**Hand-over after the visit to the hire firm**

They rent workshop machines to sign makers, schools and fairs. They want an enclosed, floor-standing CO2 laser engraver and cutter. Their customers drop lids, leave scrap inside and move machines between rooms. We'd build 300 a year.

**Work**
- Area 900 x 600 mm, 80 W.
- 500 mm/s across, 400 mm/s front to back; lines must meet again within 0.2 mm.
- The bed carries 40 kg, spread, takes pieces up to 200 mm tall and stays put when the power fails.

**Moving and space**
- At most 1.6 m long, to suit their tail lifts, and through a 1.3 m doorway.
- Under 1.9 m with the lid open, as some stand below mezzanines.
- At most 280 kg. It rolls on its own wheels, and a pallet truck must lift it from the front: forks 540 mm over both, 1,150 long, 85 high when down.

**Connections**
- One 230 V, 10 A socket.
- They own chillers (8 mm hose), air pumps (6 mm hose) and extractors (150 mm duct), which stand alongside.

**Safety**
- Class 1 to EN 60825-1 when shut. The beam goes off if a cover opens or the cooling water stops, and nothing restarts by itself.
- The lid lifts with one hand, under 100 N, and survives being dropped from any angle.

**Service**
- Their fitter changes the laser source on site, with hand tools, within an hour.

**Money and our shop**
- Works cost about €4,000, to sell near €7,500.
- We're a sheet-metal and frame shop. Tooling may cost €5,000 in all, and our largest milling machine takes 800 mm, so no cabinet of this size goes on it.

**Design reasoning**

**What moves, and what stays still**

A bed that carries 900 mm work under a fixed head needs twice that length, 1.8 m, and breaks the 1.6 m limit. So the work lies still and the head moves on a gantry.

The source could ride on the gantry, but that adds about 3 kg of glass and a moving high-voltage lead. It stays still, and three mirrors bring the light to a lens in the head, which weighs about 0.8 kg.

An 80 W metal RF source would last longer in hire, but alone it would exceed the €4,000 works cost. A sealed, water-cooled glass tube of 80 x 1,250 mm fits the price. It sets the cabinet's width: from the first mirror's axis to the tube's far end is 1,300 mm, inside a 1,400 mm body.

The tube lies across the rear, behind a steel wall. Below the bed it would need more mirrors and sit among the scrap.

**A lid that fits under a mezzanine**

Hinged at the rear edge, a lid about 1,090 mm long would open to more than 2 m. I hinge it in front of the tube bay instead, 690 mm from the front. At 82 degrees its brow stands at 1,003 + 690 sin 82° − 26 cos 82° = 1,683 mm. The tube bay gets its own folding cover.

Two 250 N gas struts hold the lid from about 35 degrees up. Below that it falls, with an estimated 18 J at most. The struts pass dead centre near the end, so they can't cushion it. Two hydraulic dampers under the strut lugs do: 2 x 1,200 N x 12 mm = 29 J.

The windows are 4 mm acrylic, which absorbs the 10.6 µm beam.

**A frame for forks and thresholds**

A folded shell without a frame would be lighter, but the forks would bear on thin sheet. I weld 40 x 40 x 2 tube in S235 and cover it with 1.5 mm DC01. The frame's underside is 155 mm up, so 85 mm forks pass between the two skids, and a truck that rises to the usual 200 mm lifts it by 45 mm.

Lifted there, each lower cross tube carries about 564 N at each post, 310 mm outside the forks: 175 N m, or 59 MPa at its weakest drilled section.

Four castors stand under the skids. On a level floor each carries about (230 + 40) / 4 = 68 kg. On an uneven one the stiff frame may rock on two diagonal castors, with 135 kg on each, or (280 + 40) / 2 = 160 kg at the weight limit. That is beyond 100 kg castors, so I take 200 kg ones with 100 mm wheels, 125 mm tall. They bear it until the load's centre lies (200 / 320 − 0.5) x 1,257 = 157 mm toward one of them; the electronics and their partition, about 19 kg at 0.6 m, shift it by about 40 mm.

**Straight rails on a frame that can't be machined**

Welding leaves the frame out of true, and it won't go on an 800 mm mill. Each Y rail therefore lies on a separate bright bar, 700 x 35 x 6. Four pairs of set screws level it over the tube, shims fill the 2 mm gap and bolts clamp it. It is never welded, so it stays straight.

Rollers on a plain profile would be cheaper, but they wear in smoke and dust. I take miniature 15 rails with long, wiped blocks.

**Driving both ends of the gantry**

With a belt on one side only, 7.5 kg at 5 m/s² acting 0.6 m away would twist the two 59 mm blocks with about 23 N m in all. Two motors would cost a second driver and could fall out of step. One motor drives a central reducer, with equal half shafts to a belt on each side. At peak force each 12 mm shaft winds up about 0.05 mm at its belt. The couplings' spiders add some, and the X motor's weight makes the right side lag a little more.

- **Y:** 20 to 60 teeth, then a 24-tooth pulley, gives 24 mm a motor turn. From 0.35 N m at speed: 2π x 0.35 / 0.024 x 0.9 = 82 N. Acceleration needs 7.5 x 5 = 38 N and about 11 N for the motor's rotor, plus friction.
- **X:** 20 to 40 teeth gives 36 mm a turn and 55 N. The head needs 0.8 x 20 = 16 N at 20 m/s², and the motor's rotor about 12 N.

A full step is 0.12 mm in Y and 0.18 mm in X. A 20-tooth pulley straight on the motor would give 0.30 mm, beyond the 0.2 mm asked. Servos would report lost steps, but the price rules them out.

The beam is a 40 mm aluminium box, 4 mm thick at the sides and 6 mm at top and bottom, which take the rail's threads and the bolts' heads. Over 1,160 mm it sags about 0.1 mm with rail, head and cable trough.

**Lifting 40 kg, and holding it**

A column on one side would face 520 N at half a metre, 260 N m. Four Tr16x2 screws near the corners share the load instead, turned by one belt from one motor. Bed and work weigh about 53 kg, 520 N. The motor gives 2π x 1 / 0.001 x 0.2 = 1,260 N.

Friction at 0.12 is worth about 7 degrees, but oil can lower it to 0.08, or 4.7 degrees. The commoner Tr16x4 thread, with a lead angle of 5.2 degrees, would then let the bed sink. Here 2 mm of lead round a 15 mm pitch diameter is 2.4 degrees, so the screws hold without a brake. The price is speed: at 4 mm/s the full travel takes about a minute.

Work rests on 21 aluminium blades in slotted combs. They lift out one by one when burnt. Scrap drops into a funnel with a clean-out at the front and a slotted screen before the extraction duct.

**Making 300 a year without press tools**

Laser cutting and bending suit the skins, doors and brackets, and need only flat blanks with simple folds. Thin sheet and tube take rivet nuts, not threads. Small extrusion dies for the beam, blades and mirror blocks are the only tooling besides drilling jigs. Plates on the gantry and head are milled from 6061, round optical pieces are turned, and the tube's saddles are acetal, which insulates.

Bought: tube, optics, rails, belts, pulleys, lead screws, motors, struts, dampers, castors, locks and electrics.

**Keeping smoke and high voltage apart**

The electronics stand on one plate behind the right doors, shut off by a partition and a roof, with a fan of their own. The tube's high-voltage lead has its own sealed glands.

Two drag chains of 36 mm bend radius carry the moving lines. Motor cable, switch lead, air hose and pointer lead go to the gantry; only the last two go on to the head.

Switches on lid, hatches, tube cover and water flow act on two relays with their contacts in series. The key starts a contactor that drops out with the power or the stop button.

**Building and repairing it**

The welded, coated cabinet comes first, then lift, funnel and bed. The rail seats are levelled before the rails hide their bolts. The gantry's beam is built on the bench and passed in through a side hatch. Tube, electrics, lid and doors follow.

The glass tube slides out through a 186 x 204 mm side port, which needs about 1.3 m of free floor beside the machine. The Y reducer comes out through a cover in the rear wall.

**Check against the brief**

- Area 900 x 600 mm, 80 W: met, the head travels 910 x 610 mm between its stops and the tube is rated at 80 W. The outer blades stand 25 mm inside it on each side, so small pieces cut at those edges drop.
- 500 and 400 mm/s: met on drive force. The head needs about 6 mm to reach full speed and the gantry 16 mm, but travel ends 5 mm past the area, so moves over its whole width or depth start and end slower. This stays open: travel must grow by about 1.3 mm at each side and 11 mm at front and rear, or the buyer must say whether slower edges will do.
- Lines within 0.2 mm: to be tested. The steppers run open loop, so a blocked head loses its place until homed.
- 40 kg on the bed: met, 520 N against 1,260 N.
- Work 200 mm tall: met, 230 mm of travel.
- Bed holds without power: met by the sum, 2.4 degrees of lead against 4.7 of oiled friction; to be tested oiled.
- Length 1.6 m: met, 1,414 mm over meter and latch.
- Doorway 1.3 m: met, 1,146 mm over both handles.
- Lid open under 1.9 m: met, 1,683 mm.
- 280 kg: met on an estimate of 230 kg; to be weighed.
- Wheels: met, 160 kg on each of two castors against 200 kg, with room for a load off centre.
- Pallet truck: met. Forks 85 mm high pass under 155 mm, their 540 mm fits the 748 mm between castors turned inward, and their 1,150 mm reaches past the rear tube, which ends at 1,049 mm. The tubes see 59 MPa against a yield of 235.
- 230 V, 10 A: met, about 900 W, or 7 A at an assumed power factor of 0.56, without the chiller, pump and extractor, which have their own cords.
- Hoses and duct: met, 8, 6 and 150 mm.
- Class 1: missed. The front and left lower doors reach the space under the bed and have key locks but no switches, which the next point demands. The gaps beside the lid, 3 mm, and those round the hatches and tube cover, above these doors and down the left ones' hinge edges, 2 mm, have no lips behind them. They must get some that leave no straight way out and clear the covers' swing; their shapes have to be worked out round the lid's struts, dampers and switches and the hatches' hinges, and the whole then tested. The tube bay's two drain slots, 6 mm, have steel hoods, open only below: through the 1.5 mm wall light falls at most 4 mm for each mm outward, 24 mm over a hood's 6 mm gap, and the hood's front hangs 29 mm below the slot.
- Beam off on opening or loss of water: missed at the lower doors and at the screwed port and service covers, which have no switches. Lid, hatches, tube cover and water flow have them, to be tested; the lid's act at about 4 mm of lift. Each pair of lower doors must get a switch on the door that opens first, and each port and service cover its own, in series with the rest. These need plain contacts: six proximity switches on one relay, at about 2 V each, would leave it 12 of its 24 V. Their places, what trips each of them and the ways for their leads have to be worked out.
- No restart by itself: met, by the contactor after a power cut, and after an opened cover or lost water by the controller, whose job starts again only from the keypad.
- Lid under 100 N: about 75 N estimated, to be tested.
- Dropped lid: 29 J against 18 J, to be tested. Below 35 degrees it still falls until the dampers, 70 mm from its hinge, meet it with the lip 12 x 690 / 70 = 118 mm above the sill, and it can strike an arm on the way. Struts can't prevent that, as they have hardly any lever near shut and the head passes close below them, so a warning on the lid, beside its handle, says to hold it until it stays up. That doesn't remove the hazard, which stays open: a balancing spring or a brake at the hinge has to be worked out.
- Source changed within an hour: to be tested, and possible only if the new tube comes with its insulating boot and lead already sealed on, as the sealant takes hours to cure.
- Works cost €4,000, at 300 a year: not shown; before release the bought parts must be priced and the shop's hours worked out. The glass tube, open-loop steppers and single Y motor serve it.
- Tooling €5,000: not costed; three small dies and the drilling jigs need prices too.
- Milling limit 800 mm: met, the longest milled piece is 700 mm; the 1,210 mm beam is only sawn, drilled and tapped.

Belts and rails have no covers beyond the blocks' wipers, so hire returns need cleaning.

**Before release**

1. Work out the door and cover switches, the lips, the lid's spring or brake and, unless the buyer accepts slower edges, the longer travel, and draw them into the model that follows, which still lacks them.
2. Test the changed machine as listed above, price it and its tooling, and release it only then: all of this holds it up.

design.py (build123d, millimetres) builds the pieces and their assembly, and ends with product, the parts list, where each made piece names the folder of its shop programs. Its other words: bodies: what moves as one, the first standing still; joins: how the copies of a body hold; joints: a tree, each at 0 in the pose drawn; stops: copies that meet at the end of a range; loops: pins that close a linkage; couples: gears, screws, belts and cables; followers: pushed along until they touch; cables: drawn only; order: each copy with the way it comes from, and how far; show: about six seconds of the product at work; slings: cloth or cord fast to two bodies; carries: the load of its use; yearly: how many are made in a year; spec: the ratings, loads, sizes and flows of such a product; drives: what moves each axis; tools: tool points with their payload. Part 1 of 6:

FILE: design.py
"""Enclosed CO2 laser engraver and cutter, 900 x 600 mm, 80 W: gantry, head and lifting bed in a welded steel cabinet."""

from math import acos, atan2, cos, degrees, dist, pi, radians, sin, sqrt, tan

from build123d import *


# ---------------------------------------------------------------- sizes: standards
PITCH = {3: 0.5, 4: 0.7, 5: 0.8, 6: 1, 8: 1.25}  # ISO 261, coarse
CLEAR = {3: 3.4, 4: 4.5, 5: 5.5, 6: 6.6, 8: 9}  # ISO 273, medium
CAP_HEAD = {3: (5.5, 2.5), 4: (7, 3), 5: (8.5, 4), 6: (10, 5), 8: (13, 6)}  # ISO 4762: head, key
BUTTON_HEAD = {3: (5.7, 1.65, 2), 4: (7.6, 2.2, 2.5), 5: (9.5, 2.75, 3), 6: (10.5, 3.3, 4)}  # ISO 7380: head, height, key
HEX_HEAD = {5: (8, 3.5), 6: (10, 4), 8: (13, 5.3)}  # ISO 4017: flats, height
NUT = {3: (5.5, 2.4), 4: (7, 3.2), 5: (8, 4.7), 6: (10, 5.2)}  # ISO 4032: flats, height
NYLON_NUT = {3: (5.2, 4), 4: (6.6, 5), 5: (7.5, 6.2)}  # ISO 10511: collar, height
RIVET_NUT = {3: (5, 7, 3.7), 4: (6, 8.5, 4.5), 5: (7, 9.5, 5.5), 6: (9, 11, 6.5), 8: (11, 13, 8.5)}  # flush rivet nuts: hole, length as set, thread
MOTOR_SIDE, MOTOR_HOLES, MOTOR_PILOT, MOTOR_FLANGE = 56.4, 47.14, 38.1, 5  # NEMA 23
MOTOR_SHAFT, MOTOR_SHAFT_L = 8, 21
RAIL_W, RAIL_H, RAIL_PITCH, RAIL_SINK = 15, 10, 40, 4.5  # miniature 15 profile rail
BLOCK_L, BLOCK_W, BLOCK_H, BLOCK_HOLES = 58.8, 32, 16, 25  # its long block
SHAFT, JOURNAL, FLAT, LEAD_IN = 12, 11.98, 0.5, 1  # bores of bearings and pulleys; the shafts in them, their flats and chamfers
BEARING_HOLES, BEARING_FOOT, BEARING_H, BEARING_GRUB = 48, 5.5, 18, 15  # KFL001 flange bearing
LOCK_HOLE, LOCK_FLATS, SWITCH_HOLE, UNION_HOLE = 19.2, 16.2, 22.3, 14.4
BUFFER = 15  # rubber end stops, across and high
HEAVY_WASHER = 3  # DIN 7349, M6
HUB, RIM, PULLEY_PLAY, PULLEY_GAP = 8, 1.2, 1.6, 2  # pulleys: hub, flange, room beside the belt, gap to the motor
LAND = {3: 0.38, 5: 0.57}  # HTD belts: pitch line above the pulley
BELT_BACK = {3: 1.2, 5: 1.7}
WIDE, NARROW = 15, 9  # belt widths

# ---------------------------------------------------------------- sizes: cabinet
HALF, DEPTH, TOP_DEPTH = 700, 1050, 1090
BOTTOM, SILL, BROW, TOP = 130, 718, 952, 992
SLOPE_RUN, BAY = 155, 467  # the shoulders' slope; half the opening between them
STEP_LOW, STEP_HIGH = 633, 670  # where the rear wall steps out
T, BRACKET, PLATE, TAPPED = 1.5, 3, 5, 6  # skins, bent brackets, welded plates, and those with threads
INNER = HALF - T
SLOPE = degrees(atan2(TOP - BROW, SLOPE_RUN))
TUBE, WALL = 40, 2  # frame tube
FRAME_L = DEPTH - 2 * (T + TUBE)
FLOOR_T = 2
FLOOR = BOTTOM + TUBE + FLOOR_T
SKID_X, SKID_W, SKID_H, SKID_L = 480, 120, 30, 1030
CASTOR_Y, CASTOR_D, CASTOR_TRAIL, CASTOR_T = 173, 100, 36, 2.5
BRAKE_Y = DEPTH - 65  # turned outward, the rear castors' pedals stand out behind the cabinet
CASTOR_TOP, CASTOR_H, CASTOR_HOLES = BOTTOM - SKID_H, 125, (60, 80)
RAISE = CASTOR_H - CASTOR_TOP  # all heights here are counted from this far above the room's floor, and the whole machine is raised by it at the end
DOOR_Z, DOOR_H, DOOR_DEEP, GAP = 370, 396, 20, 2
FRONT_DOOR_W, SIDE_DOOR_W, SIDE_SEAM = 564, 397, 558
FRONT_LOCK, SIDE_LOCK = 25, 32  # from the door's free edge
PIVOT_IN, PIVOT_DEEP, PIN, PIN_HOLE, WASHER = 14, 10, 6, 6.3, 1.6  # hinge pins
HEADER = DOOR_Z + DOOR_H / 2 + GAP
FRONT_EDGE, SIDE_EDGE = FRONT_DOOR_W + GAP / 2, SIDE_DOOR_W + GAP / 2  # hinge edges, from the seam
MULLION_W, MULLION_OFF, MULLION_SCREW, MAGNET = 40, 8, 33, (12, 470)
MULLION_SHIM = 2  # each mullion is this much short of its welded opening, and is shimmed to fit
TONGUE = (10, 40)  # on each plain door, behind the edge of the door that locks
HATCH_FRONT, HATCH_REAR, HATCH_LOW, HATCH_HIGH, HATCH_CLIP = 54, 755, 742, 960, (175, 936)
LATCH_Y, LATCH_Z, KEEPER_H = 412, 925, 45
GUARD_TAB, GUARD_AT, GUARD_DEEP = (60, 70), (10, 55), DOOR_DEEP + 1  # tabs for the switches of hatches and tube cover
GUARD_Y, GUARD_X = 600, -100  # their places
LANYARD_AT, LANYARD_SPAN, LANYARD_SAG, LANYARD_D, EYELET_T = -20, (40, 80), 58, 2, 1  # the wire that holds a hatch level: across and down to the hatch
STUD_FOOT, STAR_T = 0.8, 0.5  # the flange of a weld stud; a toothed washer, pressed flat
PORT_Y, PORT_Z, PORT, PORT_SCREWS = 961, 862, (186, 204), (158, 176)  # flush covers in line with the tube
RIM_T, RIM_DEEP = 4, 30
WALL_Y, SHELF = 870, 810  # tube compartment
DECK_FRONT, GUTTER, COVER_Y, COVER_LIP, COVER_LOW, COVER_LOCK_Z = 716, 12, 906, 15, 832, 875
HINGE_X, HINGE_HOLES, HINGE_RISE, COVER_OPEN = 300, (30, 30), 5, 183  # the tube cover folds over onto two pads
COVER_HANDLE = (120, 852)
SERVICE, SERVICE_Z, SERVICE_SCREWS = (300, 112), 744, (324, 80)  # the Y reducer is reached, and comes out, by the rear wall
DRAIN, DRAIN_X = (60, 6), (-330, 280)  # leaking water leaves the tube's shelf by the rear wall, below the grommets' lips
DRAIN_HOOD = (35, 6, 9, -30)  # half its width, its gap, and its top and bottom from the shelf: no straight ray passes under it
KEYPAD, KEYPAD_CASE, KEYPAD_AT, STOP_AT, KEY_AT = (176, 90), (156, 74, 25), (583, 54), (540, 128), (622, 128)
KEYPAD_SCREWS, GASKET = 130, (1.5, 1)  # foam under the keypad, free and squeezed
INLET_AT, INLET_HOLES, FAN_AT, FAN, FAN_HOLES = (640, 250), 40, (640, 470), 92, 82.5  # on the rear wall
UNION_X, UNION_Z = (440, 360, 510), 720  # water in and out, clear of the electrics; air
METER_AT, METER_HOLE, DATA_AT, DATA_HOLE = (812, 930), 48, (812, 770), 24  # on the right side
LAMP_L, LAMP_HOLES, LAMP_Z = 600, 616, 960

# ---------------------------------------------------------------- sizes: lid
LID_OPEN, LID_HALF, LID_REAR, LID_LIP, PAD = 82, 464, 710, 14, 3
LID_RAIL = (40, 20)
LID_PIN, LID_PIN_L, BUSH_FLANGE = 12, 190, 1
LID_EAR, LID_PIN_PLAY = (20, 14), 0.15  # each cheek's ear under the hinge pin, wide and deep; the room round the pin
LID_PIN_END = BAY + RIM_T + BUSH_FLANGE + 0.3  # the end play is set in the slots
LID_SLOT, LID_SLOT_X, LID_SLOT_SCREWS = (65, 7), 310, 30
LID_IN, LID_UNDER = LID_HALF - T, TOP - T - LID_RAIL[1]
LID_Y, LID_Z = LID_REAR - LID_RAIL[0] / 2, LID_UNDER + T + LID_PIN / 2
CREASE_Y = SLOPE_RUN + 5
WINDOW, WINDOW_Y, SLIT, SLIT_AT, SLIT_Z = (750, 348), 407, (750, 96), 76, 845
PANE_T, PANE_LAP, PANE_SCREW_OUT, PANE_PITCH = 4, 19, 10, 216
HANDLE, HANDLE_H, HANDLE_Z, CLIP_X = 96, 24, 740, 200
LID_LABEL, LID_LABEL_AT = (120, 40, 0.3), (180, 755)  # beside the handle
STRUT_L, STRUT_STROKE, STRUT_X, BALL_RISE = 305, 120, 443, 11
STRUT_ARM, STRUT_DROP, STRUT_FOOT_Z, STRUT_BOSS = 115, 20, 948, 20
STRUT_TOP = (LID_Y - STRUT_ARM * cos(radians(LID_OPEN)) - STRUT_DROP * sin(radians(LID_OPEN)),
             LID_Z + STRUT_ARM * sin(radians(LID_OPEN)) - STRUT_DROP * cos(radians(LID_OPEN)))
STRUT_FOOT = (STRUT_TOP[0] - sqrt(STRUT_L**2 - (STRUT_TOP[1] - STRUT_FOOT_Z) ** 2), STRUT_FOOT_Z)
LID_SENSOR_AT = (100, -18)  # up the slope and under it, where the cheek's edge passes the switch's middle as the lip rises 4
SILL_SEAL, SEAL_Y, PAD_X = (6, 4), 9, LID_HALF - 5  # foam from pad to pad shuts the gap under the lid's lip
DAMPER_X, DAMPER_ARM, DAMPER_D, DAMPER_L, DAMPER_STROKE, STRIKER = 456, 70, 16, 46, 13, 4  # soft-close dampers under the strut lugs
DAMPER_Y, DAMPER_TIP = LID_Y - DAMPER_ARM, LID_UNDER - STRIKER + DAMPER_STROKE - 1  # the shut lid leaves 1 of their stroke
DAMPER_CAP, DAMPER_PROUD = 3, 2.5
STRIKER_R, STRIKER_RELIEF, STRIKER_TAIL = 16, 12, 10  # each lug's round heel; the angle and length of the relief behind it
DAMPER_SEAT = DAMPER_TIP - DAMPER_CAP - DAMPER_STROKE - DAMPER_PROUD

# ---------------------------------------------------------------- sizes: gantry and head
X_TRAVEL, Y_TRAVEL, Z_TRAVEL = 900, 600, 230
OVERRUN = 5  # from each end of the travel, where the switches trip, to the stop
HEAD_X, HEAD_Y, HEAD_FRONT = 450, 500, 95
BEAM, BEAM_HALF, BEAM_Z, BEAM_WALLS = 40, 605, 778, (4, 6)
OVERHANG = 55  # nozzle before the X rail
GANTRY_Y, BEAM_TOP = HEAD_Y + OVERHANG, BEAM_Z + BEAM
BEAM_FEET, BRACKET_SCREWS = (520, 565), (580, 597)  # through the beam's floor; into its top
X_RAIL_L, Y_RAIL_L, X_RAIL_HOLES, Y_RAIL_HOLES = 968, 668, 24, 17
X_BUFFER, Y_BUFFER = ((travel + BLOCK_L + BUFFER) / 2 + OVERRUN for travel in (X_TRAVEL, Y_TRAVEL))
RAIL_X, END_PLATE_T, SEAT = 580, 10, (35, 6, 700)
SEAT_GAP, SEAT_BOLTS, SEAT_JACKS, SEAT_SINK = 2, (4, 200), 24, (11, 3)  # each seat is levelled on four pairs of set screws, and shimmed and bolted between each pair
RAIL_Y = HEAD_FRONT + OVERHANG + Y_TRAVEL / 2
RAIL_Z = BEAM_Z - END_PLATE_T - BLOCK_H
BEARER_TOP = RAIL_Z - SEAT[1] - SEAT_GAP
BEARER_LOW = BEARER_TOP - TUBE
CARRIAGE_Z, CARRIAGE_T = BEAM_TOP + BLOCK_H, 8
CARRIAGE_TOP = CARRIAGE_Z + CARRIAGE_T
BLOCK_GRIP, COUNTERBORE = 4.5, 6.5  # under and round the heads of a block's screws
CLAMP, CLAMP_CHANNEL, CLAMP_HOLES, CLAMP_APART = (16, 36, 5), (WIDE + 0.6, 1), 26, 48  # the channel squeezes the belt's back
GROOVE, CLAMP_TEETH, PLATE_TEETH = (2, 1.3), 5, 28  # grooves for the teeth of an HTD 3M belt, 1.2 high, in clamps and end plates
FORK_BACK, FORK_W, FORK_GAP, FORK_H, FORK_SCREWS, TAKE_UP = 34, 35, 21, 20, 22, 12
DRIVE_TEETH, MOTOR_TEETH, X_TEETH, Y_TEETH = 24, 20, 40, 60
DRIVE_R = DRIVE_TEETH * 3 / (2 * pi) - LAND[3]
X_BELT_Z = CARRIAGE_TOP + BELT_BACK[3] + DRIVE_R
X_IDLER, X_PULLEY, X_CENTRES, X_MOTOR_TILT, X_MOTOR_BACK = -510, 560, 66.8, 15, 32.5
X_MOTOR = (X_PULLEY + X_CENTRES * cos(radians(X_MOTOR_TILT)), X_BELT_Z + X_CENTRES * sin(radians(X_MOTOR_TILT)))
X_TAB = X_IDLER - FORK_BACK - TAKE_UP
Y_BELT_X, SHAFT_Y, SHAFT_Z = 625, 840, BEAM_Z - DRIVE_R
Y_IDLER = T + TUBE + TAKE_UP + FORK_BACK
Y_CENTRES, Y_MOTOR_TILT, CHEEK_X, CHEEK_SCREWS = 87.9, 18, 18, (40, 56)
Y_MOTOR = (SHAFT_Y + Y_CENTRES * cos(radians(Y_MOTOR_TILT)), SHAFT_Z - Y_CENTRES * sin(radians(Y_MOTOR_TILT)))
COUPLING_X, COUPLING, COUPLING_BORE, COUPLING_GRUB, SHAFT_END = 85, (30, 40), 14, 13, 635
STUB_HALF = COUPLING_X - COUPLING[1] / 2 + COUPLING_BORE
SHAFT_START = COUPLING_X + COUPLING[1] / 2 - COUPLING_BORE
CHAIN_R, LINK_W, LINK_H, LINK_HOLES, LINK_MOUTH, LEAD_LINKS = 36, 24, 22, 14, 29, 115  # drag chains
CHAIN_BACK, CHAIN_AHEAD, TRAY_Z, X_BEND, Y_BEND = 55, 35, 813, 0, 315
CHAIN_TOP = TRAY_Z + 2 * CHAIN_R
X_TRAY_END, X_TRAY_L, TRAY_SCREWS, TRAY_SCREW_Z, TRAY_ARM, TRAY_WALL = 150, 650, (-450, -170, 110), 797, 24, 14
CHAIN_FOOT_X, CHAIN_FOOT_Y = 17, 28
Y_CHAIN_X, Y_TRAY_Z, Y_TRAY_END, Y_TRAY_L, Y_TRAY_ARMS = 660, BEAM_TOP - LINK_H - 2 * CHAIN_R, 570, 510, (110, 520)
SENSOR, SENSOR_L, SENSOR_HOLES, SENSOR_BACK, SENSE = 18, 36, 11, 30, 2  # square inductive switches, and the gap of all switches
CARRIAGE_HALF, END_PLATE_HALF = 32, 40
HOME_FLAG, HOME_FLAG_HOLES, HOME_FLAG_OUT = (52, 20), (32, 46), 29  # steel flags under these plates, beside the blocks, trip the home switches
X_SENSOR_Z, Y_SENSOR_Z = (z - T - SENSE - SENSOR_BACK for z in (CARRIAGE_Z, RAIL_Z + BLOCK_H))
X_SENSOR, Y_SENSOR = X_TRAVEL / 2 + CARRIAGE_HALF, RAIL_Y + Y_TRAVEL / 2 + END_PLATE_HALF

# ---------------------------------------------------------------- sizes: optics
MIRROR_OUT, MIRROR_W, MIRROR_GAP, BEAM_BORE = 28, 45, 5, 18  # block: mirror to its open faces, width, mirror to its seat
LIGHT_Z, LIGHT_X = CARRIAGE_TOP + MIRROR_OUT, -620
MIRROR, MIRROR_T, RING_D, RING_H, TILT_LOW, TILT_HIGH = 25, 3, 27, 5, -2, 8  # ring M27 x 1
RING_BORE, LENS_RING_BORE, LENS_BORE = 17, 14, 17
ADJUSTERS, PULLS = [(-22, -16), (-22, 16), (22, 0)], [(-7, -17), (-7, 17)]
ADJUSTER_L, SPRING = 25, (5.5, 0.7, 10)  # spring: outside, wire, fitted length
POST_AT, POST_D, POST_L, HOLDER_HOLES, HOLDER_FOOT, HOLDER_GRUB = 25, 12, 25, 33, 4, 17
HOLDER, HOLDER_SLIDE = (44, 22, 22), 6  # foot, neck, height; its slots move the mirror along the beam that meets it
SLEEVE_D, SLEEVE_L, SLEEVE_RIM, SLEEVE_HOLES, SLEEVE_FLANGE, THUMB_Z, THUMB_L = 33, 50, 48, 39, 4, 42, 10
LENS_TUBE, LENS_TUBE_L, LENS_THREAD, LENS, LENS_T, LENS_AT = 25, 83, 22, 20, 2, 12.8  # threads M22 x 1
NOZZLE_D, NOZZLE_L, NOZZLE_Z, AIR_PORT, AIR_PITCH, AIR_Z = 28, 30, 758, 9.728, 0.907, 8  # port G1/8
NOZZLE_FORM, ORIFICE = (6, 15, 5), 2.5  # spigot, collar, tip
NOZZLE_BORES = [(15, 16), (9, 23), (4.5, 28)]  # across and deep: they follow the beam's cone down to a land of 1.4
FOCAL, POINTER_UP, POINTER_TILT = 50.8, 18, 37  # the pointer's ray passes 2.7 clear of the nozzle's collar
POINTER_OUT = (POINTER_UP - LENS_AT + FOCAL) * tan(radians(POINTER_TILT))
LASER_D, LASER_L, LASER_START, LASER_Y = 80, 1250, -570, 960
SADDLE_X, SADDLE_T, SADDLE_BORE, SADDLE_SCREWS, SADDLE_FEET, EAR = (-310, 420), 20, 86, 110, 108, 10
SADDLE_LOW, SADDLE_BOLT_Z, STAND_W, STAND_FOOT, TUBE_SLIDE = -53, -33, 24, 22, 8  # slots in the stands move the tube 4 up, down and to each side
BOOT_LAP, BOOT_WALL, BOOT_LEAD = 40, 5, 9  # the anode's boot reaches on over the glass
TUBE_FOAM = 4.5  # squeezed by a third in the saddles
WATER_OUT, WATER_IN = 110, 1140  # nipples along the tube
FLOW_AT, FLOW_HOLES, FLOW_H, FLOW_BARB, FLOW_BARB_Z = (280, 1033), 30, 62, 24, 50  # flow switch
GROMMETS, GROMMET_HOLE = [*[(x, FLOW_AT[1]) for x in UNION_X[:2]], (-555, 895), (330, 1015)], 20

# ---------------------------------------------------------------- sizes: bed and lift
BLADES, BLADE_PITCH, BLADE, BED_TOP = 21, 42.5, (4, 25), 720
BED_HALF, BED_FRONT, BED_L = 490, 50, 730
BED_TUBE, BED_Z, BED_BOLTS, BED_BOLT_HOLE = 30, 683, 40, 10  # each lug floats 2 each way until its nut runs free
BED_Y, BED_REAR = BED_FRONT + BED_L / 2, BED_FRONT + BED_L
LIFT_X, LIFT_APART, LIFT_SCREW, LIFT_LEAD = 525, 550, 16, 2  # Tr16x2, which locks itself even when oiled
LIFT_NUT, LIFT_NUT_HOLES, LIFT_NUT_FLANGE, LIFT_PAD = 24, 40, 8, 8
LIFT_TEETH, LIFT_MOTOR_TEETH, LIFT_PULLEY_Z = 32, 16, FLOOR + LIFT_PAD + BEARING_H  # each screw stands on its pulley, and that on the bearing
LIFT_MOTOR_X, ROLLER_X, ROLLER_APART, ROLLER = 480, 402, 60, 30
LIFT_BELT_Z = LIFT_PULLEY_Z + HUB + RIM + (WIDE + PULLEY_PLAY) / 2
LIFT_MOTOR_Z = 2 * LIFT_BELT_Z - LIFT_PULLEY_Z + PULLEY_GAP
ROLLER_WASHER = (8.4, 24, 2)  # ISO 7093, on both sides of the slot
ROLLER_SHOULDER = LIFT_MOTOR_Z - BRACKET - ROLLER_WASHER[2] - LIFT_BELT_Z
LIFT_FEET = [(x, BED_Y + y) for x in (479, 496) for y in (-64, 64)]
LIFTS = [(sx * LIFT_X, BED_Y + sy * LIFT_APART / 2) for sx, sy in ((1, 1), (-1, 1), (-1, -1), (1, -1))]
FUNNEL_TOP = BED_Z - BED_TUBE - Z_TRAVEL - OVERRUN - BUFFER
FUNNEL_LOW, FUNNEL_L, FUNNEL_X, FUNNEL_FOOT = 240, 690, (110, 455, 495), (160, 18)
BED_STOPS = (950, 660)
DUCT, DUCT_Z, CLEAN_OUT, CLEAN_OUT_SCREWS = 150, 319, (400, 110), (430, 25)  # the screws: apart, and above the middle
CLEAN_OUT_Z = FUNNEL_LOW + CLEAN_OUT[1] / 2
SCREEN_SLOTS, SCREEN_SLOT, SCREEN_PITCH, SCREEN_LOW = 15, 6, 9, 20  # slots before the duct keep offcuts out of the blower
LIFT_CABLE = (165, 339)  # through the partition
FLAG_X, FLAG_W, FLAG_TOP = 478, 16, 750
LIMIT_Y, LIMIT_Z = BED_REAR + BRACKET + SENSE + SENSOR_BACK, (FLAG_TOP, BED_Z - BED_TUBE - Z_TRAVEL)

# ---------------------------------------------------------------- sizes: electrics, on a plate behind the right doors
PARTITION_X, STANDOFF, PANEL, PANEL_T, PANEL_HOLES = RAIL_X - TUBE / 2, 10, (750, 370), 2, (730, 350)
CONTROLLER_AT, CONTROLLER, CONTROLLER_HOLES = (-260, 105), (180, 125, 35), (168, 100)
BOARD_AT, BOARD, BOARD_HOLES, BOARD_RISE = (-80, 105), (124, 56, 1.6), (116, 48), 8
# supply; left lid switch, left hatch, tube cover; right lid switch, right hatch, flow switch; laser, controller
BOARD_PLUGS = [*[(14 * k - 49, -19) for k in range(7)], (17, 21), (1, 21)]
DRIVERS_AT, DRIVER, DRIVER_HOLES = [(-320, -110), (-260, -110), (-200, -110)], (34, 118, 75), 110
SUPPLY_AT, SUPPLY, SUPPLY_HOLES = (240, -110), (215, 115, 30), (150, 50)
CARRIER, CARRIER_HOLES = (242, 70), 228  # under the supply, so that it comes off from the front
HV_AT, HV, HV_HOLES = (215, 100), (230, 160, 91), (244, 120)
DIN_AT, DIN_L, DIN_H, DIN_HOLES = (-35, -110), 280, 7.5, 264
BREAKER_X, CONTACTOR_X, FUSES_X, TERMINALS_X, EARTH_X = 25, -25, -72, -128, 68
TERMINAL_W, TERMINAL_WAYS, FUSE_WAYS, EARTH_WAYS = 6.2, 10, 7, 5
TRUNK_Y, TRUNK, TRUNK_HOLES = -10, (700, 40, 40), 600
ROOF, ROOF_LAP, FILLER_X = HEADER + TUBE + FLOOR_T, 10, 574  # a roof and two strips shut the bay off from the smoke
WAY_X, WAY_Y = 630, (110, 230, 290, 440, 490, 578, 626)  # grommets in the roof
GLAND, GLANDS = 12, [(632, 985, ROOF), (LASER_START + LASER_L - 25 + BOOT_LEAD, 1035, SHELF)]  # M12: the high-voltage lead has a sealed way of its own

# ---------------------------------------------------------------- sizes: cable runs in the cutting chamber
TIE_LOOP, TIE_H = 12, 8  # a cable tie's loop, and its middle above the face that carries it
SHOULDER_RUN_X, SHOULDER_CLIPS, WALL_END_CLIP = 660, (170, 425, 680, 830), 620  # the leads of the lid and hatch switches, above the gantry and the light
DROP_X, DROP_Y, DROP_TIES = SHOULDER_RUN_X - 3, WALL_Y - T - TIE_H, (822, 910)  # the bundle down the tube wall, beside the cross shaft's end
LAMP_RUN_Z, LAMP_TIE = 950, 560
CONSOLE_RUN_Y, CONSOLE_TIES = 20, (745, 885)  # the console's leads, up the right side
BEAM_RUN_Z, BEAM_TIES = BEAM_Z + 11, (550, 330)  # hose and leads along the back of the gantry, under the home switch
SLEEVE_TOP, SLEEVE_LOW = Vector(480, DROP_Y, 925), Vector(455, DROP_Y, 795)  # the sleeve of the lid's earth wire, down the tube wall


# ---------------------------------------------------------------- sketches and features that many pieces share
UP, DOWN = (Align.CENTER, Align.CENTER, Align.MIN), (Align.CENTER, Align.CENTER, Align.MAX)
CUT = Mode.SUBTRACT
SIDES = (-1, 1)
EX, EY, EZ = Vector(1, 0, 0), Vector(0, 1, 0), Vector(0, 0, 1)
ON_SLOPE = Pos(0, 0, BROW) * Rot(SLOPE, 0, 0)
LID_SENSOR = tuple((ON_SLOPE * Pos(0, *LID_SENSOR_AT)).position)[1:]


def at(point, z=EZ, x=None):
    """A place whose own z, and x if given, point along these directions."""
    return Plane(point, x_dir=x, z_dir=z).location


def grid(w, h, centre=(0, 0)):
    """The corners of a hole pattern; two points if w or h is 0."""
    return sorted({(centre[0] + i * w / 2, centre[1] + j * h / 2) for i in SIDES for j in SIDES})


def row(count, pitch):
    return [(k - (count - 1) / 2) * pitch for k in range(count)]


def outline(*corners):
    """A face through corners (u, v) or (u, v, radius)."""
    with BuildSketch() as face:
        Polygon(*[c[:2] for c in corners], align=None)
        for c in corners:
            if len(c) == 3:
                fillet(face.vertices().sort_by_distance((c[0], c[1], 0))[0], c[2])
    return face.sketch


def shifted(points, by, closed=False):
    """The line through points, moved to its left."""
    spots, moved = [Vector(p) for p in points], []
    for k, p in enumerate(spots):
        before, after = p - spots[k - 1], spots[(k + 1) % len(spots)] - p
        if not closed:
            before, after = (before if k else after), (after if k < len(spots) - 1 else before)
        a, b = EZ.cross(before.normalized()), EZ.cross(after.normalized())
        moved.append(tuple(p + (a + b) * (by / (1 + a.dot(b))))[:2])
    return moved


def folded(points, t):
    """The section of bent sheet that lies left of the line through points; the inside radius is one thickness."""
    near, far = list(points), shifted(points, t)
    for k in range(1, len(points) - 1):
        a, b, c = (Vector(p) for p in points[k - 1:k + 2])
        left = (b - a).cross(c - b).Z > 0
        near[k], far[k] = (*near[k], 2 * t if left else t), (*far[k], t if left else 2 * t)
    return outline(*near, *far[::-1])


def box_section(w, h, wall):
    with BuildSketch() as face:
        RectangleRounded(w, h, 2 * wall)
        RectangleRounded(w - 2 * wall, h - 2 * wall, wall, mode=CUT)
    return face.sketch


def hexagon(flats):
    with BuildSketch() as face:
        RegularPolygon(flats / 2, 6, major_radius=False)
    return face.sketch


def lock_hole(play=0.0):
    with BuildSketch() as face:
        Circle((LOCK_HOLE - play) / 2)
        Rectangle(2 * LOCK_HOLE, LOCK_FLATS - play, mode=Mode.INTERSECT)
    return face.sketch


def motor_slots():
    """The NEMA 23 face, slotted along u to tighten the belt."""
    with BuildSketch() as face:
        SlotCenterToCenter(4, MOTOR_PILOT + 0.4)
        with Locations(*grid(MOTOR_HOLES, MOTOR_HOLES)):
            SlotCenterToCenter(4, CLEAR[5])
    return face.sketch


def blind_thread(d, depth):
    """A tapped hole, drilled three pitches deeper than its thread."""
    CounterBoreHole((d - PITCH[d]) / 2, d / 2, depth, depth + 3 * PITCH[d])


def pan(corners, relief=0.0):
    """A door skin with its face on z = 0 and a return on every edge."""
    flat = shifted(corners, 2 * T, closed=True)
    with BuildPart() as skin:
        extrude(outline(*flat), -T)
        for a, b in zip(flat, flat[1:] + flat[:1]):
            back = Vector(a) - Vector(b)
            edge = Plane(b, x_dir=EZ.cross(back), z_dir=back).offset(relief)
            extrude(edge * folded([(2 * T, -DOOR_DEEP), (2 * T, 0), (-T, 0)], T), back.length - 2 * relief)
    return skin.part


def pane_screws(size, sides):
    long = [(x, s * (size[1] / 2 + PANE_SCREW_OUT)) for x in row(4, PANE_PITCH) for s in SIDES]
    return long + (grid(size[0] + 2 * PANE_SCREW_OUT, PANE_PITCH) if sides else [])


# ---------------------------------------------------------------- frame
def door_tube(length, seam, edge):
    """A frame tube along x over or under a pair of doors, its outer face toward -y."""
    skin = -TUBE / 2 - T
    with BuildPart() as tube:
        extrude(Plane.YZ * box_section(TUBE, TUBE, WALL), length / 2, both=True)
        with Locations(*grid(2 * (edge - PIVOT_IN), 0, (seam, skin + PIVOT_DEEP))):
            Hole(PIN / 2)
        with Locations((seam - MULLION_OFF, skin + MULLION_SCREW)):
            Hole(RIVET_NUT[5][0] / 2)
    return tube.part


def make_long_tube():
    return door_tube(2 * INNER, 0, FRONT_EDGE)


def make_side_tube():
    return door_tube(FRAME_L, SIDE_SEAM - DEPTH / 2, SIDE_EDGE)


def make_bearer():
    with BuildPart() as tube:
        extrude(Plane.XZ * box_section(TUBE, TUBE, WALL), FRAME_L / 2, both=True)
        height = Y_SENSOR_Z - BEARER_LOW - TUBE / 2
        with Locations(*[at((-TUBE / 2, y, z), -EX) for y, z in grid(SENSOR_HOLES, 0, (Y_SENSOR - DEPTH / 2, height))]):
            Hole(RIVET_NUT[3][0] / 2, 2 * WALL)  # for the Y home switch; in the other three bearers they are vents
        with Locations(*[(0, RAIL_Y - DEPTH / 2 + y, TUBE / 2) for y in row(*SEAT_BOLTS)]):
            Hole(RIVET_NUT[5][0] / 2, 2 * WALL)  # for the rail seats
    return tube.part


def make_post():
    with BuildPart() as tube:
        extrude(box_section(TUBE, TUBE, WALL), BEARER_LOW - BOTTOM)
    return tube.part


def make_cross_tube():
    with BuildPart() as tube:
        extrude(Plane.YZ * box_section(TUBE, TUBE, WALL), RAIL_X + TUBE / 2, both=True)
        with Locations(*[(s * x, 0, TUBE / 2) for s in SIDES for x in CHEEK_SCREWS]):
            Hole(RIVET_NUT[5][0] / 2, 2 * WALL)
    return tube.part


def make_skid():
    with BuildPart() as tube:
        extrude(Plane.XZ * box_section(SKID_W, SKID_H, BRACKET), SKID_L / 2, both=True)
        with Locations(*[(0, y - DEPTH / 2, -SKID_H / 2) for y in (CASTOR_Y, BRAKE_Y)]), Locations(*grid(*CASTOR_HOLES)):
            Hole(RIVET_NUT[8][0] / 2, 2 * BRACKET)
    return tube.part


def make_rail_seat():
    with BuildPart() as bar:
        Box(SEAT[2], SEAT[0], SEAT[1], align=DOWN)
        with GridLocations(RAIL_PITCH, 0, Y_RAIL_HOLES, 1):
            Hole(3 / 2)
        with Locations(*grid(2 * Y_BUFFER, 0)):
            Hole(4 / 2)
        with Locations(*[(x, 0) for x in row(*SEAT_BOLTS)]):
            CounterBoreHole(CLEAR[6] / 2, SEAT_SINK[0] / 2, SEAT_SINK[1])  # the M5 bolts have room to set the seats parallel
            with Locations(*grid(0, SEAT_JACKS)):
                Hole(4 / 2)
    return bar.part


def make_idler_plate():
    top, out = SHAFT_Z + FORK_H / 2, Y_BELT_X + 20
    with BuildPart() as plate:
        extrude(outline((PARTITION_X + 5, BEARER_LOW + 5), (out, BEARER_LOW + 5, 5), (out, top, 5), (PARTITION_X + 5, top, 5)), PLATE / 2, both=True)
        with Locations(*grid(FORK_SCREWS, 0, (Y_BELT_X, SHAFT_Z))):
            Hole(CLEAR[5] / 2)
    return plate.part


def make_shaft_plate():
    with BuildPart() as plate:
        with BuildSketch():
            with Locations((0, -23)):
                RectangleRounded(70, 62, 4)
            with Locations((0, 10)):
                SlotCenterToCenter(20, SHAFT + 2, rotation=90, mode=CUT)  # the shaft drops in from above
        extrude(amount=TAPPED / 2, both=True)
        with Locations(*grid(BEARING_HOLES, 0)):
            Hole(6 / 2)
    return plate.part


def make_lift_pad():
    with BuildPart() as plate:
        with BuildSketch():
            RectangleRounded(40, 80, 4)
        extrude(amount=LIFT_PAD + FLOOR_T)
        with Locations(*grid(0, BEARING_HOLES)):
            Hole(6 / 2)
    return plate.part


def make_lift_plate():
    with BuildPart() as plate:
        with BuildSketch():
            with Locations((22, 0)):
                RectangleRounded(84, 70, 4)
            with Locations((-15, 0)):
                SlotCenterToCenter(30, LIFT_SCREW + 2, mode=CUT)  # the screw comes in from the side
        extrude(amount=-TAPPED)
        with Locations(*grid(0, BEARING_HOLES)):
            Hole(6 / 2)
    return plate.part


def make_limit_strip():
    front, rear = BED_REAR + 15, SHAFT_Y - TUBE / 2
    with BuildPart() as strip:
        extrude(Plane.YZ * outline((front, LIMIT_Z[1] - 15), (rear, LIMIT_Z[1] - 15), (rear, LIMIT_Z[0] + 12), (front, LIMIT_Z[0] + 12)), TAPPED)
        with Locations(Plane.YZ), Locations(*[p for z in LIMIT_Z for p in grid(0, SENSOR_HOLES, (LIMIT_Y, z))]):
            Hole(3 / 2, 2 * TAPPED)
    return strip.part


# ---------------------------------------------------------------- cabinet skins
POSTS = grid(2 * RAIL_X, FRAME_L - TUBE, (0, DEPTH / 2))
FUNNEL_SCREWS = grid(2 * FUNNEL_FOOT[0], FUNNEL_L + 2 * FUNNEL_FOOT[1], (0, BED_Y))
SADDLE_HOLES = [p for x in SADDLE_X for p in grid(0, SADDLE_FEET, (x - SADDLE_T / 2 - STAND_FOOT, LASER_Y))]
MULLIONS = [at((-MULLION_OFF, 0, 0), -EY, EX)] + [at((s * HALF, SIDE_SEAM - MULLION_OFF, 0), EX * s, EY * s) for s in SIDES]
HATCH = [(HATCH_FRONT, HATCH_LOW), (HATCH_REAR, HATCH_LOW), (HATCH_REAR, HATCH_HIGH), (HATCH_CLIP[0], HATCH_HIGH), (HATCH_FRONT, HATCH_CLIP[1])]


def roof(rear, low):
    """The outer line of shoulders and lid, from the rear to the foot of the front."""
    return [(rear, TOP), (SLOPE_RUN, TOP), (0, BROW), (0, low)]


def rear_section(top):
    return Plane.YZ * folded([(DEPTH, BOTTOM), (DEPTH, STEP_LOW), (TOP_DEPTH, STEP_HIGH), (TOP_DEPTH, top)], T)


def make_floor():
    with BuildPart() as sheet:
        with BuildSketch():
            with Locations((0, DEPTH / 2)):
                Rectangle(2 * (INNER - TUBE) + 10, FRAME_L + 10)
            with Locations(*POSTS):
                Rectangle(TUBE + 1, TUBE + 12, mode=CUT)
            with Locations(*LIFTS):
                RectangleRounded(50, 90, 8, mode=CUT)
            with Locations(*[(m * Pos(0, 0, -DOOR_DEEP)).position for m in MULLIONS]):
                Rectangle(MULLION_W + 6, MULLION_W + 6, mode=CUT)
            with Locations((625, 330)), GridLocations(0, 16, 1, 18):
                SlotOverall(50, 6, mode=CUT)  # air inlet of the electrics bay
        extrude(amount=-FLOOR_T)
        with Locations(*FUNNEL_SCREWS, *LIFT_FEET):
            Hole(RIVET_NUT[5][0] / 2, 2 * FLOOR_T)
    return sheet.part


def make_front_panel():
    with BuildPart() as sheet:
        with BuildSketch(Plane.XZ):
            with Locations((0, (BOTTOM + SILL) / 2)):
                Rectangle(2 * INNER, SILL - BOTTOM)
            with Locations((0, DOOR_Z)):
                Rectangle(2 * (FRONT_EDGE + GAP), DOOR_H + 2 * GAP, mode=CUT)
            with Locations((0, SILL)):
                Rectangle(2 * BAY, 6 * T, mode=CUT)  # leaves a relief at each end of the sill
        extrude(amount=-T)
        extrude(Plane.YZ * folded([(TUBE, SILL), (0, SILL), (0, SILL - TUBE)], T), BAY - T, both=True)
    return sheet.part


def make_lower_side():
    with BuildPart() as sheet:
        with BuildSketch(Plane.YZ):
            Polygon((0, BOTTOM), (DEPTH, BOTTOM), (DEPTH, STEP_LOW), (TOP_DEPTH, STEP_HIGH), (TOP_DEPTH, SILL), (0, SILL), align=None)
            with Locations((SIDE_SEAM, DOOR_Z)):
                Rectangle(2 * (SIDE_EDGE + GAP), DOOR_H + 2 * GAP, mode=CUT)
        extrude(amount=T / 2, both=True)
    return sheet.part


def make_left_upper_side():
    with BuildPart() as sheet:
        with BuildSketch(Plane.YZ):
            Polygon(*roof(TOP_DEPTH, SILL), (TOP_DEPTH, SILL), align=None)
            Polygon(*shifted(HATCH, -GAP, closed=True), align=None, mode=CUT)
            with Locations((PORT_Y, PORT_Z)):
                Rectangle(*PORT, mode=CUT)
        extrude(amount=T / 2, both=True)
    return sheet.part


def make_right_upper_side():
    with BuildPart() as sheet:
        add(make_left_upper_side())
        with BuildSketch(Plane.YZ):  # milliammeter and data socket
            with Locations(METER_AT):
                Circle(METER_HOLE / 2 + 0.2)
            with Locations(DATA_AT):
                Circle(DATA_HOLE / 2 + 0.2)
        extrude(amount=T, both=True, mode=CUT)
    return sheet.part


def make_left_shoulder():
    with BuildPart() as sheet:
        extrude(Plane.YZ * folded(roof(TOP_DEPTH, SILL), T), INNER - BAY)
    return sheet.part


def make_right_shoulder():
    with BuildPart() as sheet:
        add(make_left_shoulder())
        with BuildSketch(Plane(Pos(-BAY, 0, 0) * ON_SLOPE)):
            with Locations(KEYPAD_AT):
                Rectangle(KEYPAD_CASE[0] + 0.6, KEYPAD_CASE[1] + 0.6)
            with Locations(STOP_AT, KEY_AT):
                Circle(SWITCH_HOLE / 2)
        extrude(amount=2 * T, both=True, mode=CUT)
    return sheet.part


def make_shoulder_rim():
    line = roof(WALL_Y - T, SILL)
    a, b, c, d = shifted(line, T)
    e, f, g, h = shifted(line, RIM_DEEP)
    y, z = STRUT_FOOT
    ear = [(y - 45, e[1]), (y - 16, z - 16, 8), (y + 16, z - 16, 8), (y + 45, e[1])]
    low = DAMPER_SEAT - TAPPED
    ear += [(DAMPER_Y - 50, e[1]), (DAMPER_Y - 25, low, 8), (DAMPER_Y + 25, low, 8), (DAMPER_Y + 50, e[1])]
    with BuildPart() as plate:
        extrude(Plane.YZ * outline(a, (*b, 2 * T), (*c, 2 * T), d, h, (*g, 5), f, *ear, e), RIM_T / 2, both=True)
        with Locations(Plane.YZ):
            with Locations((LID_Y, LID_Z)):
                Hole(LID_PIN / 2 + 1, RIM_T)
            with Locations(LID_SENSOR):
                Hole(12 / 2, RIM_T)  # M12 x 1
    return plate.part


def make_strut_boss():
    with BuildPart() as boss:
        Cylinder(STRUT_BOSS / 2, BAY - STRUT_X - BALL_RISE, align=UP)
        Hole(6 / 2)
    return boss.part


def make_damper_lug():
    """Welded to the rim on its +x side."""
    root = BAY - DAMPER_X
    with BuildPart() as lug:
        extrude(outline((root, -20), (root, 20), (-14, 14, 6), (-14, -14, 6)), -TAPPED)
        Hole(DAMPER_D / 2)  # M16 x 1.5
    return lug.part


def make_rear_panel():
    with BuildPart() as sheet:
        extrude(rear_section(COVER_LOW - GAP), BAY, both=True)
        with Locations(at((0, DEPTH, DUCT_Z), EY)):
            Hole(DUCT / 2 + 0.2, 2 * T)
        with Locations(*[at((x, TOP_DEPTH, UNION_Z), EY) for x in UNION_X[:2]]):
            Hole(UNION_HOLE / 2, 2 * T)
        with BuildSketch(Plane.XZ.offset(-TOP_DEPTH)):
            with Locations((0, SERVICE_Z)):
                RectangleRounded(*SERVICE, 5)
                with Locations(*grid(*SERVICE_SCREWS)):
                    Circle(RIVET_NUT[4][0] / 2)
            with Locations(*[(x, SHELF + DRAIN[1] / 2 - 1) for x in DRAIN_X]):
                SlotOverall(*DRAIN)
        extrude(amount=T, mode=CUT)
    return sheet.part


def make_service_cover():
    with BuildPart() as sheet:
        with BuildSketch():
            RectangleRounded(SERVICE_SCREWS[0] + 20, SERVICE[1] + 16, 5)
            with Locations(*grid(*SERVICE_SCREWS)):
                Circle(CLEAR[4] / 2, mode=CUT)
        extrude(amount=T)
    return sheet.part


def make_drain_hood():
    """Open only below, it lets water out and stops stray light."""
    half, gap, top, low = DRAIN_HOOD
    with BuildPart() as hood:
        extrude(Plane.XY.offset(low) * folded([(-half, 0), (-half, gap), (half, gap), (half, 0)], T), top - low)
        extrude(Plane.XY.offset(top) * outline((-half - T, 0), (half + T, 0), (half + T, gap + T, 2 * T), (-half - T, gap + T, 2 * T)), T)
    return hood.part


def make_left_rear_wing():
    with BuildPart() as sheet:
        extrude(rear_section(TOP - T), INNER - BAY)
    return sheet.part


def make_right_rear_wing():
    with BuildPart() as sheet:
        add(make_left_rear_wing())
        with BuildSketch(Plane.XZ.offset(-TOP_DEPTH)), Locations((-BAY, 0)):
            with Locations(INLET_AT):
                Rectangle(28, 48)
                with Locations(*grid(INLET_HOLES, 0)):
                    Circle(CLEAR[3] / 2)
            with Locations(FAN_AT):
                with GridLocations(0, 9, 1, 8):
                    SlotOverall(70, 5)
                with Locations(*grid(FAN_HOLES, FAN_HOLES)):
                    Circle(CLEAR[4] / 2)
            with Locations((UNION_X[2], UNION_Z)):
                Circle(UNION_HOLE / 2)
        extrude(amount=TOP_DEPTH - DEPTH + T, mode=CUT)
    return sheet.part


def make_deck():
    """Its gutter shades the gap behind the lid, whose rear edge meets it as the struts end their stroke."""
    rear, tip, lean = COVER_Y - GAP / 2, DECK_FRONT - GUTTER, radians(LID_OPEN)
    low = LID_Z + ((tip - LID_Y) * cos(lean) - (LID_REAR - LID_Y)) / sin(lean)
    with BuildPart() as sheet:
        extrude(Plane.YZ * folded([(rear, TOP - COVER_LIP), (rear, TOP), (DECK_FRONT, TOP), (DECK_FRONT, low), (tip, low)], T), BAY, both=True)
        with Locations(*[(s * HINGE_X, COVER_Y - HINGE_HOLES[1] / 2, TOP) for s in SIDES]), Locations(*grid(HINGE_HOLES[0], 0)):
            Hole(RIVET_NUT[4][0] / 2, 2 * T)
    return sheet.part


def make_tube_wall():
    low = SHELF - BRACKET
    with BuildPart() as sheet:
        with BuildSketch(Plane.XZ):
            with Locations((0, (low + TOP - T) / 2)):
                Rectangle(2 * INNER, TOP - T - low)
            with Locations((LIGHT_X, LIGHT_Z)):
                Circle(25 / 2, mode=CUT)  # the beam passes here
            with Locations(*grid(LAMP_HOLES, 0, (0, LAMP_Z))):
                Circle(RIVET_NUT[3][0] / 2, mode=CUT)
        extrude(amount=T)
    return sheet.part


def make_tube_shelf():
    with BuildPart() as sheet:
        with BuildSketch():
            with Locations((0, (WALL_Y + TOP_DEPTH - T) / 2)):
                Rectangle(2 * INNER, TOP_DEPTH - T - WALL_Y)
            with Locations(*GROMMETS):
                Circle(GROMMET_HOLE / 2, mode=CUT)
            with Locations(GLANDS[1][:2]):
                Circle(GLAND / 2 + 0.2, mode=CUT)
        extrude(amount=-BRACKET)
        with Locations(*SADDLE_HOLES):
            Hole(RIVET_NUT[5][0] / 2, 2 * BRACKET)
        with Locations(*grid(0, HOLDER_HOLES, HOLDERS[0][:2]), *grid(0, FLOW_HOLES, FLOW_AT)):
            Hole(RIVET_NUT[4][0] / 2, 2 * BRACKET)
    return sheet.part


def make_partition():
    with BuildPart() as sheet:
        with BuildSketch(Plane.YZ):
            with Locations((DEPTH / 2, (FLOOR + BEARER_LOW - TUBE) / 2)):
                Rectangle(FRAME_L - 10, BEARER_LOW - TUBE - FLOOR)
            with Locations(*grid(*PANEL_HOLES, (SIDE_SEAM, DOOR_Z))):
                Circle(RIVET_NUT[5][0] / 2, mode=CUT)
            with Locations(LIFT_CABLE):
                Circle(GROMMET_HOLE / 2, mode=CUT)
        extrude(amount=-FLOOR_T)
    return sheet.part


def make_bay_roof():
    """Lies on the frame's upper tubes and against the partition."""
    out, post = INNER - TUBE + ROOF_LAP, PARTITION_X + TUBE + 0.5
    front = [(PARTITION_X, T + 2 * TUBE + 0.5), (post, T + 2 * TUBE + 0.5), (post, T + TUBE - ROOF_LAP), (out, T + TUBE - ROOF_LAP)]
    with BuildPart() as sheet:
        with BuildSketch():
            add(outline(*front, *[(x, DEPTH - y) for x, y in front[::-1]]))
            with Locations(*[(WAY_X, y) for y in WAY_Y]):
                Circle(GROMMET_HOLE / 2, mode=CUT)
            with Locations(GLANDS[0][:2]):
                Circle(GLAND / 2 + 0.2, mode=CUT)
        extrude(amount=-FLOOR_T)
    return sheet.part


def make_bay_filler():
    """Shuts the gap between a post and the skin."""
    with BuildPart() as strip:
        Box(FLOOR_T, TUBE, HEADER - BOTTOM - TUBE - 1, align=UP)
    return strip.part


def make_port_strip():
    with BuildPart() as strip:
        with Locations((0, 9)):
            Box(PORT_SCREWS[0] + 20, 36, RIM_T, align=DOWN)
        with Locations(*grid(PORT_SCREWS[0], 0)):
            Hole(4 / 2)
    return strip.part


def make_port_cover():
    with BuildPart() as sheet:
        Box(PORT[0] - 0.8, PORT[1] - 0.8, T, align=UP)
        with Locations(*grid(*PORT_SCREWS)):
            Hole(CLEAR[4] / 2)
    return sheet.part


def make_hatch_lug():
    with BuildPart() as lug:
        extrude(outline((PIVOT_DEEP - T, -12), (PIVOT_DEEP - T, 12), (-10, 12, 5), (-10, -12, 5)), PLATE / 2, both=True)
        Hole(PIN / 2)
    return lug.part


def make_keeper():
    with BuildPart() as tab:
        extrude(outline((-20, 0), (20, 0), (20, KEEPER_H, 5), (-20, KEEPER_H, 5)), -BRACKET)
    return tab.part


def make_guard_tab():
    w, h = GUARD_TAB[0] / 2, GUARD_TAB[1]
    with BuildPart() as tab:
        extrude(outline((-w, 0), (w, 0), (w, h, 5), (-w, h, 5)), -RIM_T)
        with Locations(GUARD_AT):
            Hole(12 / 2)  # M12 x 1
        with Locations((LANYARD_AT, GUARD_AT[1])):
            Hole(4 / 2)
    return tab.part


# ---------------------------------------------------------------- doors, hatches and the tube cover
def door(width, lock=None):
    """Its hinge edge lies on x = 0; turned over, it serves the other hand."""
    with BuildPart() as skin:
        add(pan([(0, -DOOR_H / 2), (width, -DOOR_H / 2), (width, DOOR_H / 2), (0, DOOR_H / 2)]))
        with Locations(at((PIVOT_IN, 0, -PIVOT_DEEP), EY)):
            Cylinder(PIN_HOLE / 2, DOOR_H, mode=CUT)
        if lock:
            extrude(Pos(width - lock, 0) * lock_hole(), -T, mode=CUT)
            with Locations((width, 0, -DOOR_DEEP)):
                Box(4 * T, TONGUE[1] + 4, FLOOR_T + 1, align=UP, mode=CUT)  # shuts over the other door's tongue
    return skin.part


def make_door_tongue():
    reach, half = TONGUE[0], TONGUE[1] / 2
    with BuildPart() as tongue:
        extrude(outline((0, -half), (reach, -half, 3), (reach, half, 3), (0, half)), FLOOR_T)
    return tongue.part


def make_front_door():
    return door(FRONT_DOOR_W)


def make_front_lock_door():
    return door(FRONT_DOOR_W, FRONT_LOCK)


def make_side_door():
    return door(SIDE_DOOR_W)


def make_side_lock_door():
    return door(SIDE_DOOR_W, SIDE_LOCK)


def make_right_hatch():
    with BuildPart() as skin:
        add(pan(HATCH, T))
        with Locations(at((HATCH_FRONT, HATCH_LOW + PIVOT_IN, -PIVOT_DEEP), EX)):
            Cylinder(PIN_HOLE / 2, HATCH_REAR, align=UP, mode=CUT)
        extrude(Pos(LATCH_Y, LATCH_Z) * Rot(0, 0, 90) * lock_hole(), -T, mode=CUT)
    return skin.part


def make_left_hatch():
    with BuildPart() as skin:
        add(make_right_hatch())
        mirror(about=Plane.YZ, mode=Mode.REPLACE)
    return skin.part


def make_mullion():
    """Stands behind the seam of a pair of doors: both shut on it, and the lock's cam reaches behind it."""
    top = HEADER - MULLION_SHIM
    ends = [(MULLION_SCREW + 8, top), (DOOR_DEEP, top), (DOOR_DEEP, BOTTOM + TUBE), (MULLION_SCREW + 8, BOTTOM + TUBE)]
    with BuildPart() as strip:
        extrude(Plane((0, 0, 0), x_dir=-EZ, z_dir=EX) * folded(ends, BRACKET), MULLION_W / 2, both=True)
        with Locations(*[at((0, z, -MULLION_SCREW), EY) for z in (BOTTOM + TUBE, top)]):
            Hole(CLEAR[5] / 2, 2 * BRACKET)
        with Locations(*[(s * MAGNET[0], MAGNET[1], -DOOR_DEEP) for s in SIDES]):
            Hole(CLEAR[4] / 2, 2 * BRACKET)
    return strip.part


def make_tube_cover():
    line = [(TOP_DEPTH - DOOR_DEEP, COVER_LOW), (TOP_DEPTH, COVER_LOW), (TOP_DEPTH, TOP), (COVER_Y + GAP / 2, TOP), (COVER_Y + GAP / 2, TOP - COVER_LIP)]
    with BuildPart() as sheet:
        extrude(Plane.YZ * folded(line, T), BAY - GAP, both=True)
        with Locations(*[(s * HINGE_X, COVER_Y + HINGE_HOLES[1] / 2, TOP) for s in SIDES]), Locations(*grid(HINGE_HOLES[0], 0)):
            Hole(RIVET_NUT[4][0] / 2, 2 * T)
        extrude(at((0, TOP_DEPTH, COVER_LOCK_Z), EY, -EZ) * lock_hole(), -T, mode=CUT)
        with Locations(Plane.XZ.offset(-TOP_DEPTH)), Locations(*grid(HANDLE, 0, COVER_HANDLE)):
            Hole(CLEAR[4] / 2, 2 * T)
    return sheet.part


# ---------------------------------------------------------------- lid, modelled shut
PANES = [(Pos(0, WINDOW_Y, TOP), WINDOW, True), (ON_SLOPE * Pos(0, SLIT_AT), SLIT, False), (at((0, 0, SLIT_Z), -EY, EX), SLIT, False)]


def make_lid_skin():
    with BuildPart() as sheet:
        extrude(Plane.YZ * folded([*roof(LID_REAR, SILL + PAD), (LID_LIP, SILL + PAD)], T), LID_IN, both=True)
        for place, size, sides in PANES:
            with BuildSketch(Plane(place)):
                RectangleRounded(*size, 2)
                with Locations(*pane_screws(size, sides)):
                    Circle(CLEAR[4] / 2)
            extrude(amount=2 * T, both=True, mode=CUT)
        with Locations(Plane.XZ), Locations(*grid(HANDLE, 0, (0, HANDLE_Z))):
            Hole(CLEAR[4] / 2, 2 * T)
    return sheet.part

def make_lid_cheek():
    line = roof(LID_REAR, SILL + PAD)
    rear, crease, _, _ = shifted(line, TOP - LID_UNDER)
    brow = (LID_LIP, crease[1] - (crease[0] - LID_LIP) * (TOP - BROW) / SLOPE_RUN)
    ear = [(LID_REAR - LID_RAIL[0], LID_UNDER), *[(*p, 8) for p in grid(LID_EAR[0], 0, (LID_Y, LID_Z - LID_EAR[1]))]]
    with BuildPart() as sheet:
        extrude(Plane.YZ * outline(*line[:2], (*line[2], 2 * T), (*line[3], 2 * T), (LID_LIP, SILL + PAD), brow, crease, *ear, rear), T / 2, both=True)
        with Locations(at((0, LID_Y, LID_Z + LID_PIN_PLAY), EX)):
            Hole(LID_PIN / 2 + LID_PIN_PLAY, T)  # level with the rear rail's floor, so that the ear carries the pin
    return sheet.part


def lid_rail(length):
    with BuildPart() as tube:
        extrude(Plane.YZ * box_section(*LID_RAIL, T), length / 2, both=True)
        with Locations(at((0, -LID_RAIL[0] / 2, 0), -EY)):
            Hole(3.5 / 2, 2 * T)  # vent
    return tube.part


def make_lid_rear_rail():
    """A channel, which the skin closes."""
    w, h = LID_RAIL[0] / 2, LID_RAIL[1] / 2
    with BuildPart() as channel:
        extrude(Plane.YZ * folded([(-w, h), (-w, -h), (w, -h), (w, h)], T), LID_IN, both=True)
        with BuildSketch(Plane.XY.offset(-h)):
            with Locations(*grid(2 * LID_SLOT_X, 0)):
                SlotOverall(*LID_SLOT)  # the hinge pins are slid and locked through these
            with Locations(*grid(2 * CLIP_X, 0)):
                Circle(RIVET_NUT[3][0] / 2)
        extrude(amount=T, mode=CUT)
    return channel.part


def make_lid_side_rail():
    return lid_rail(LID_REAR - LID_RAIL[0] - CREASE_Y)


def make_lid_crease_rail():
    return lid_rail(2 * (LID_IN - LID_RAIL[0]))


def make_lid_slope_rail():
    return lid_rail(2 * SLIT_AT - 8)
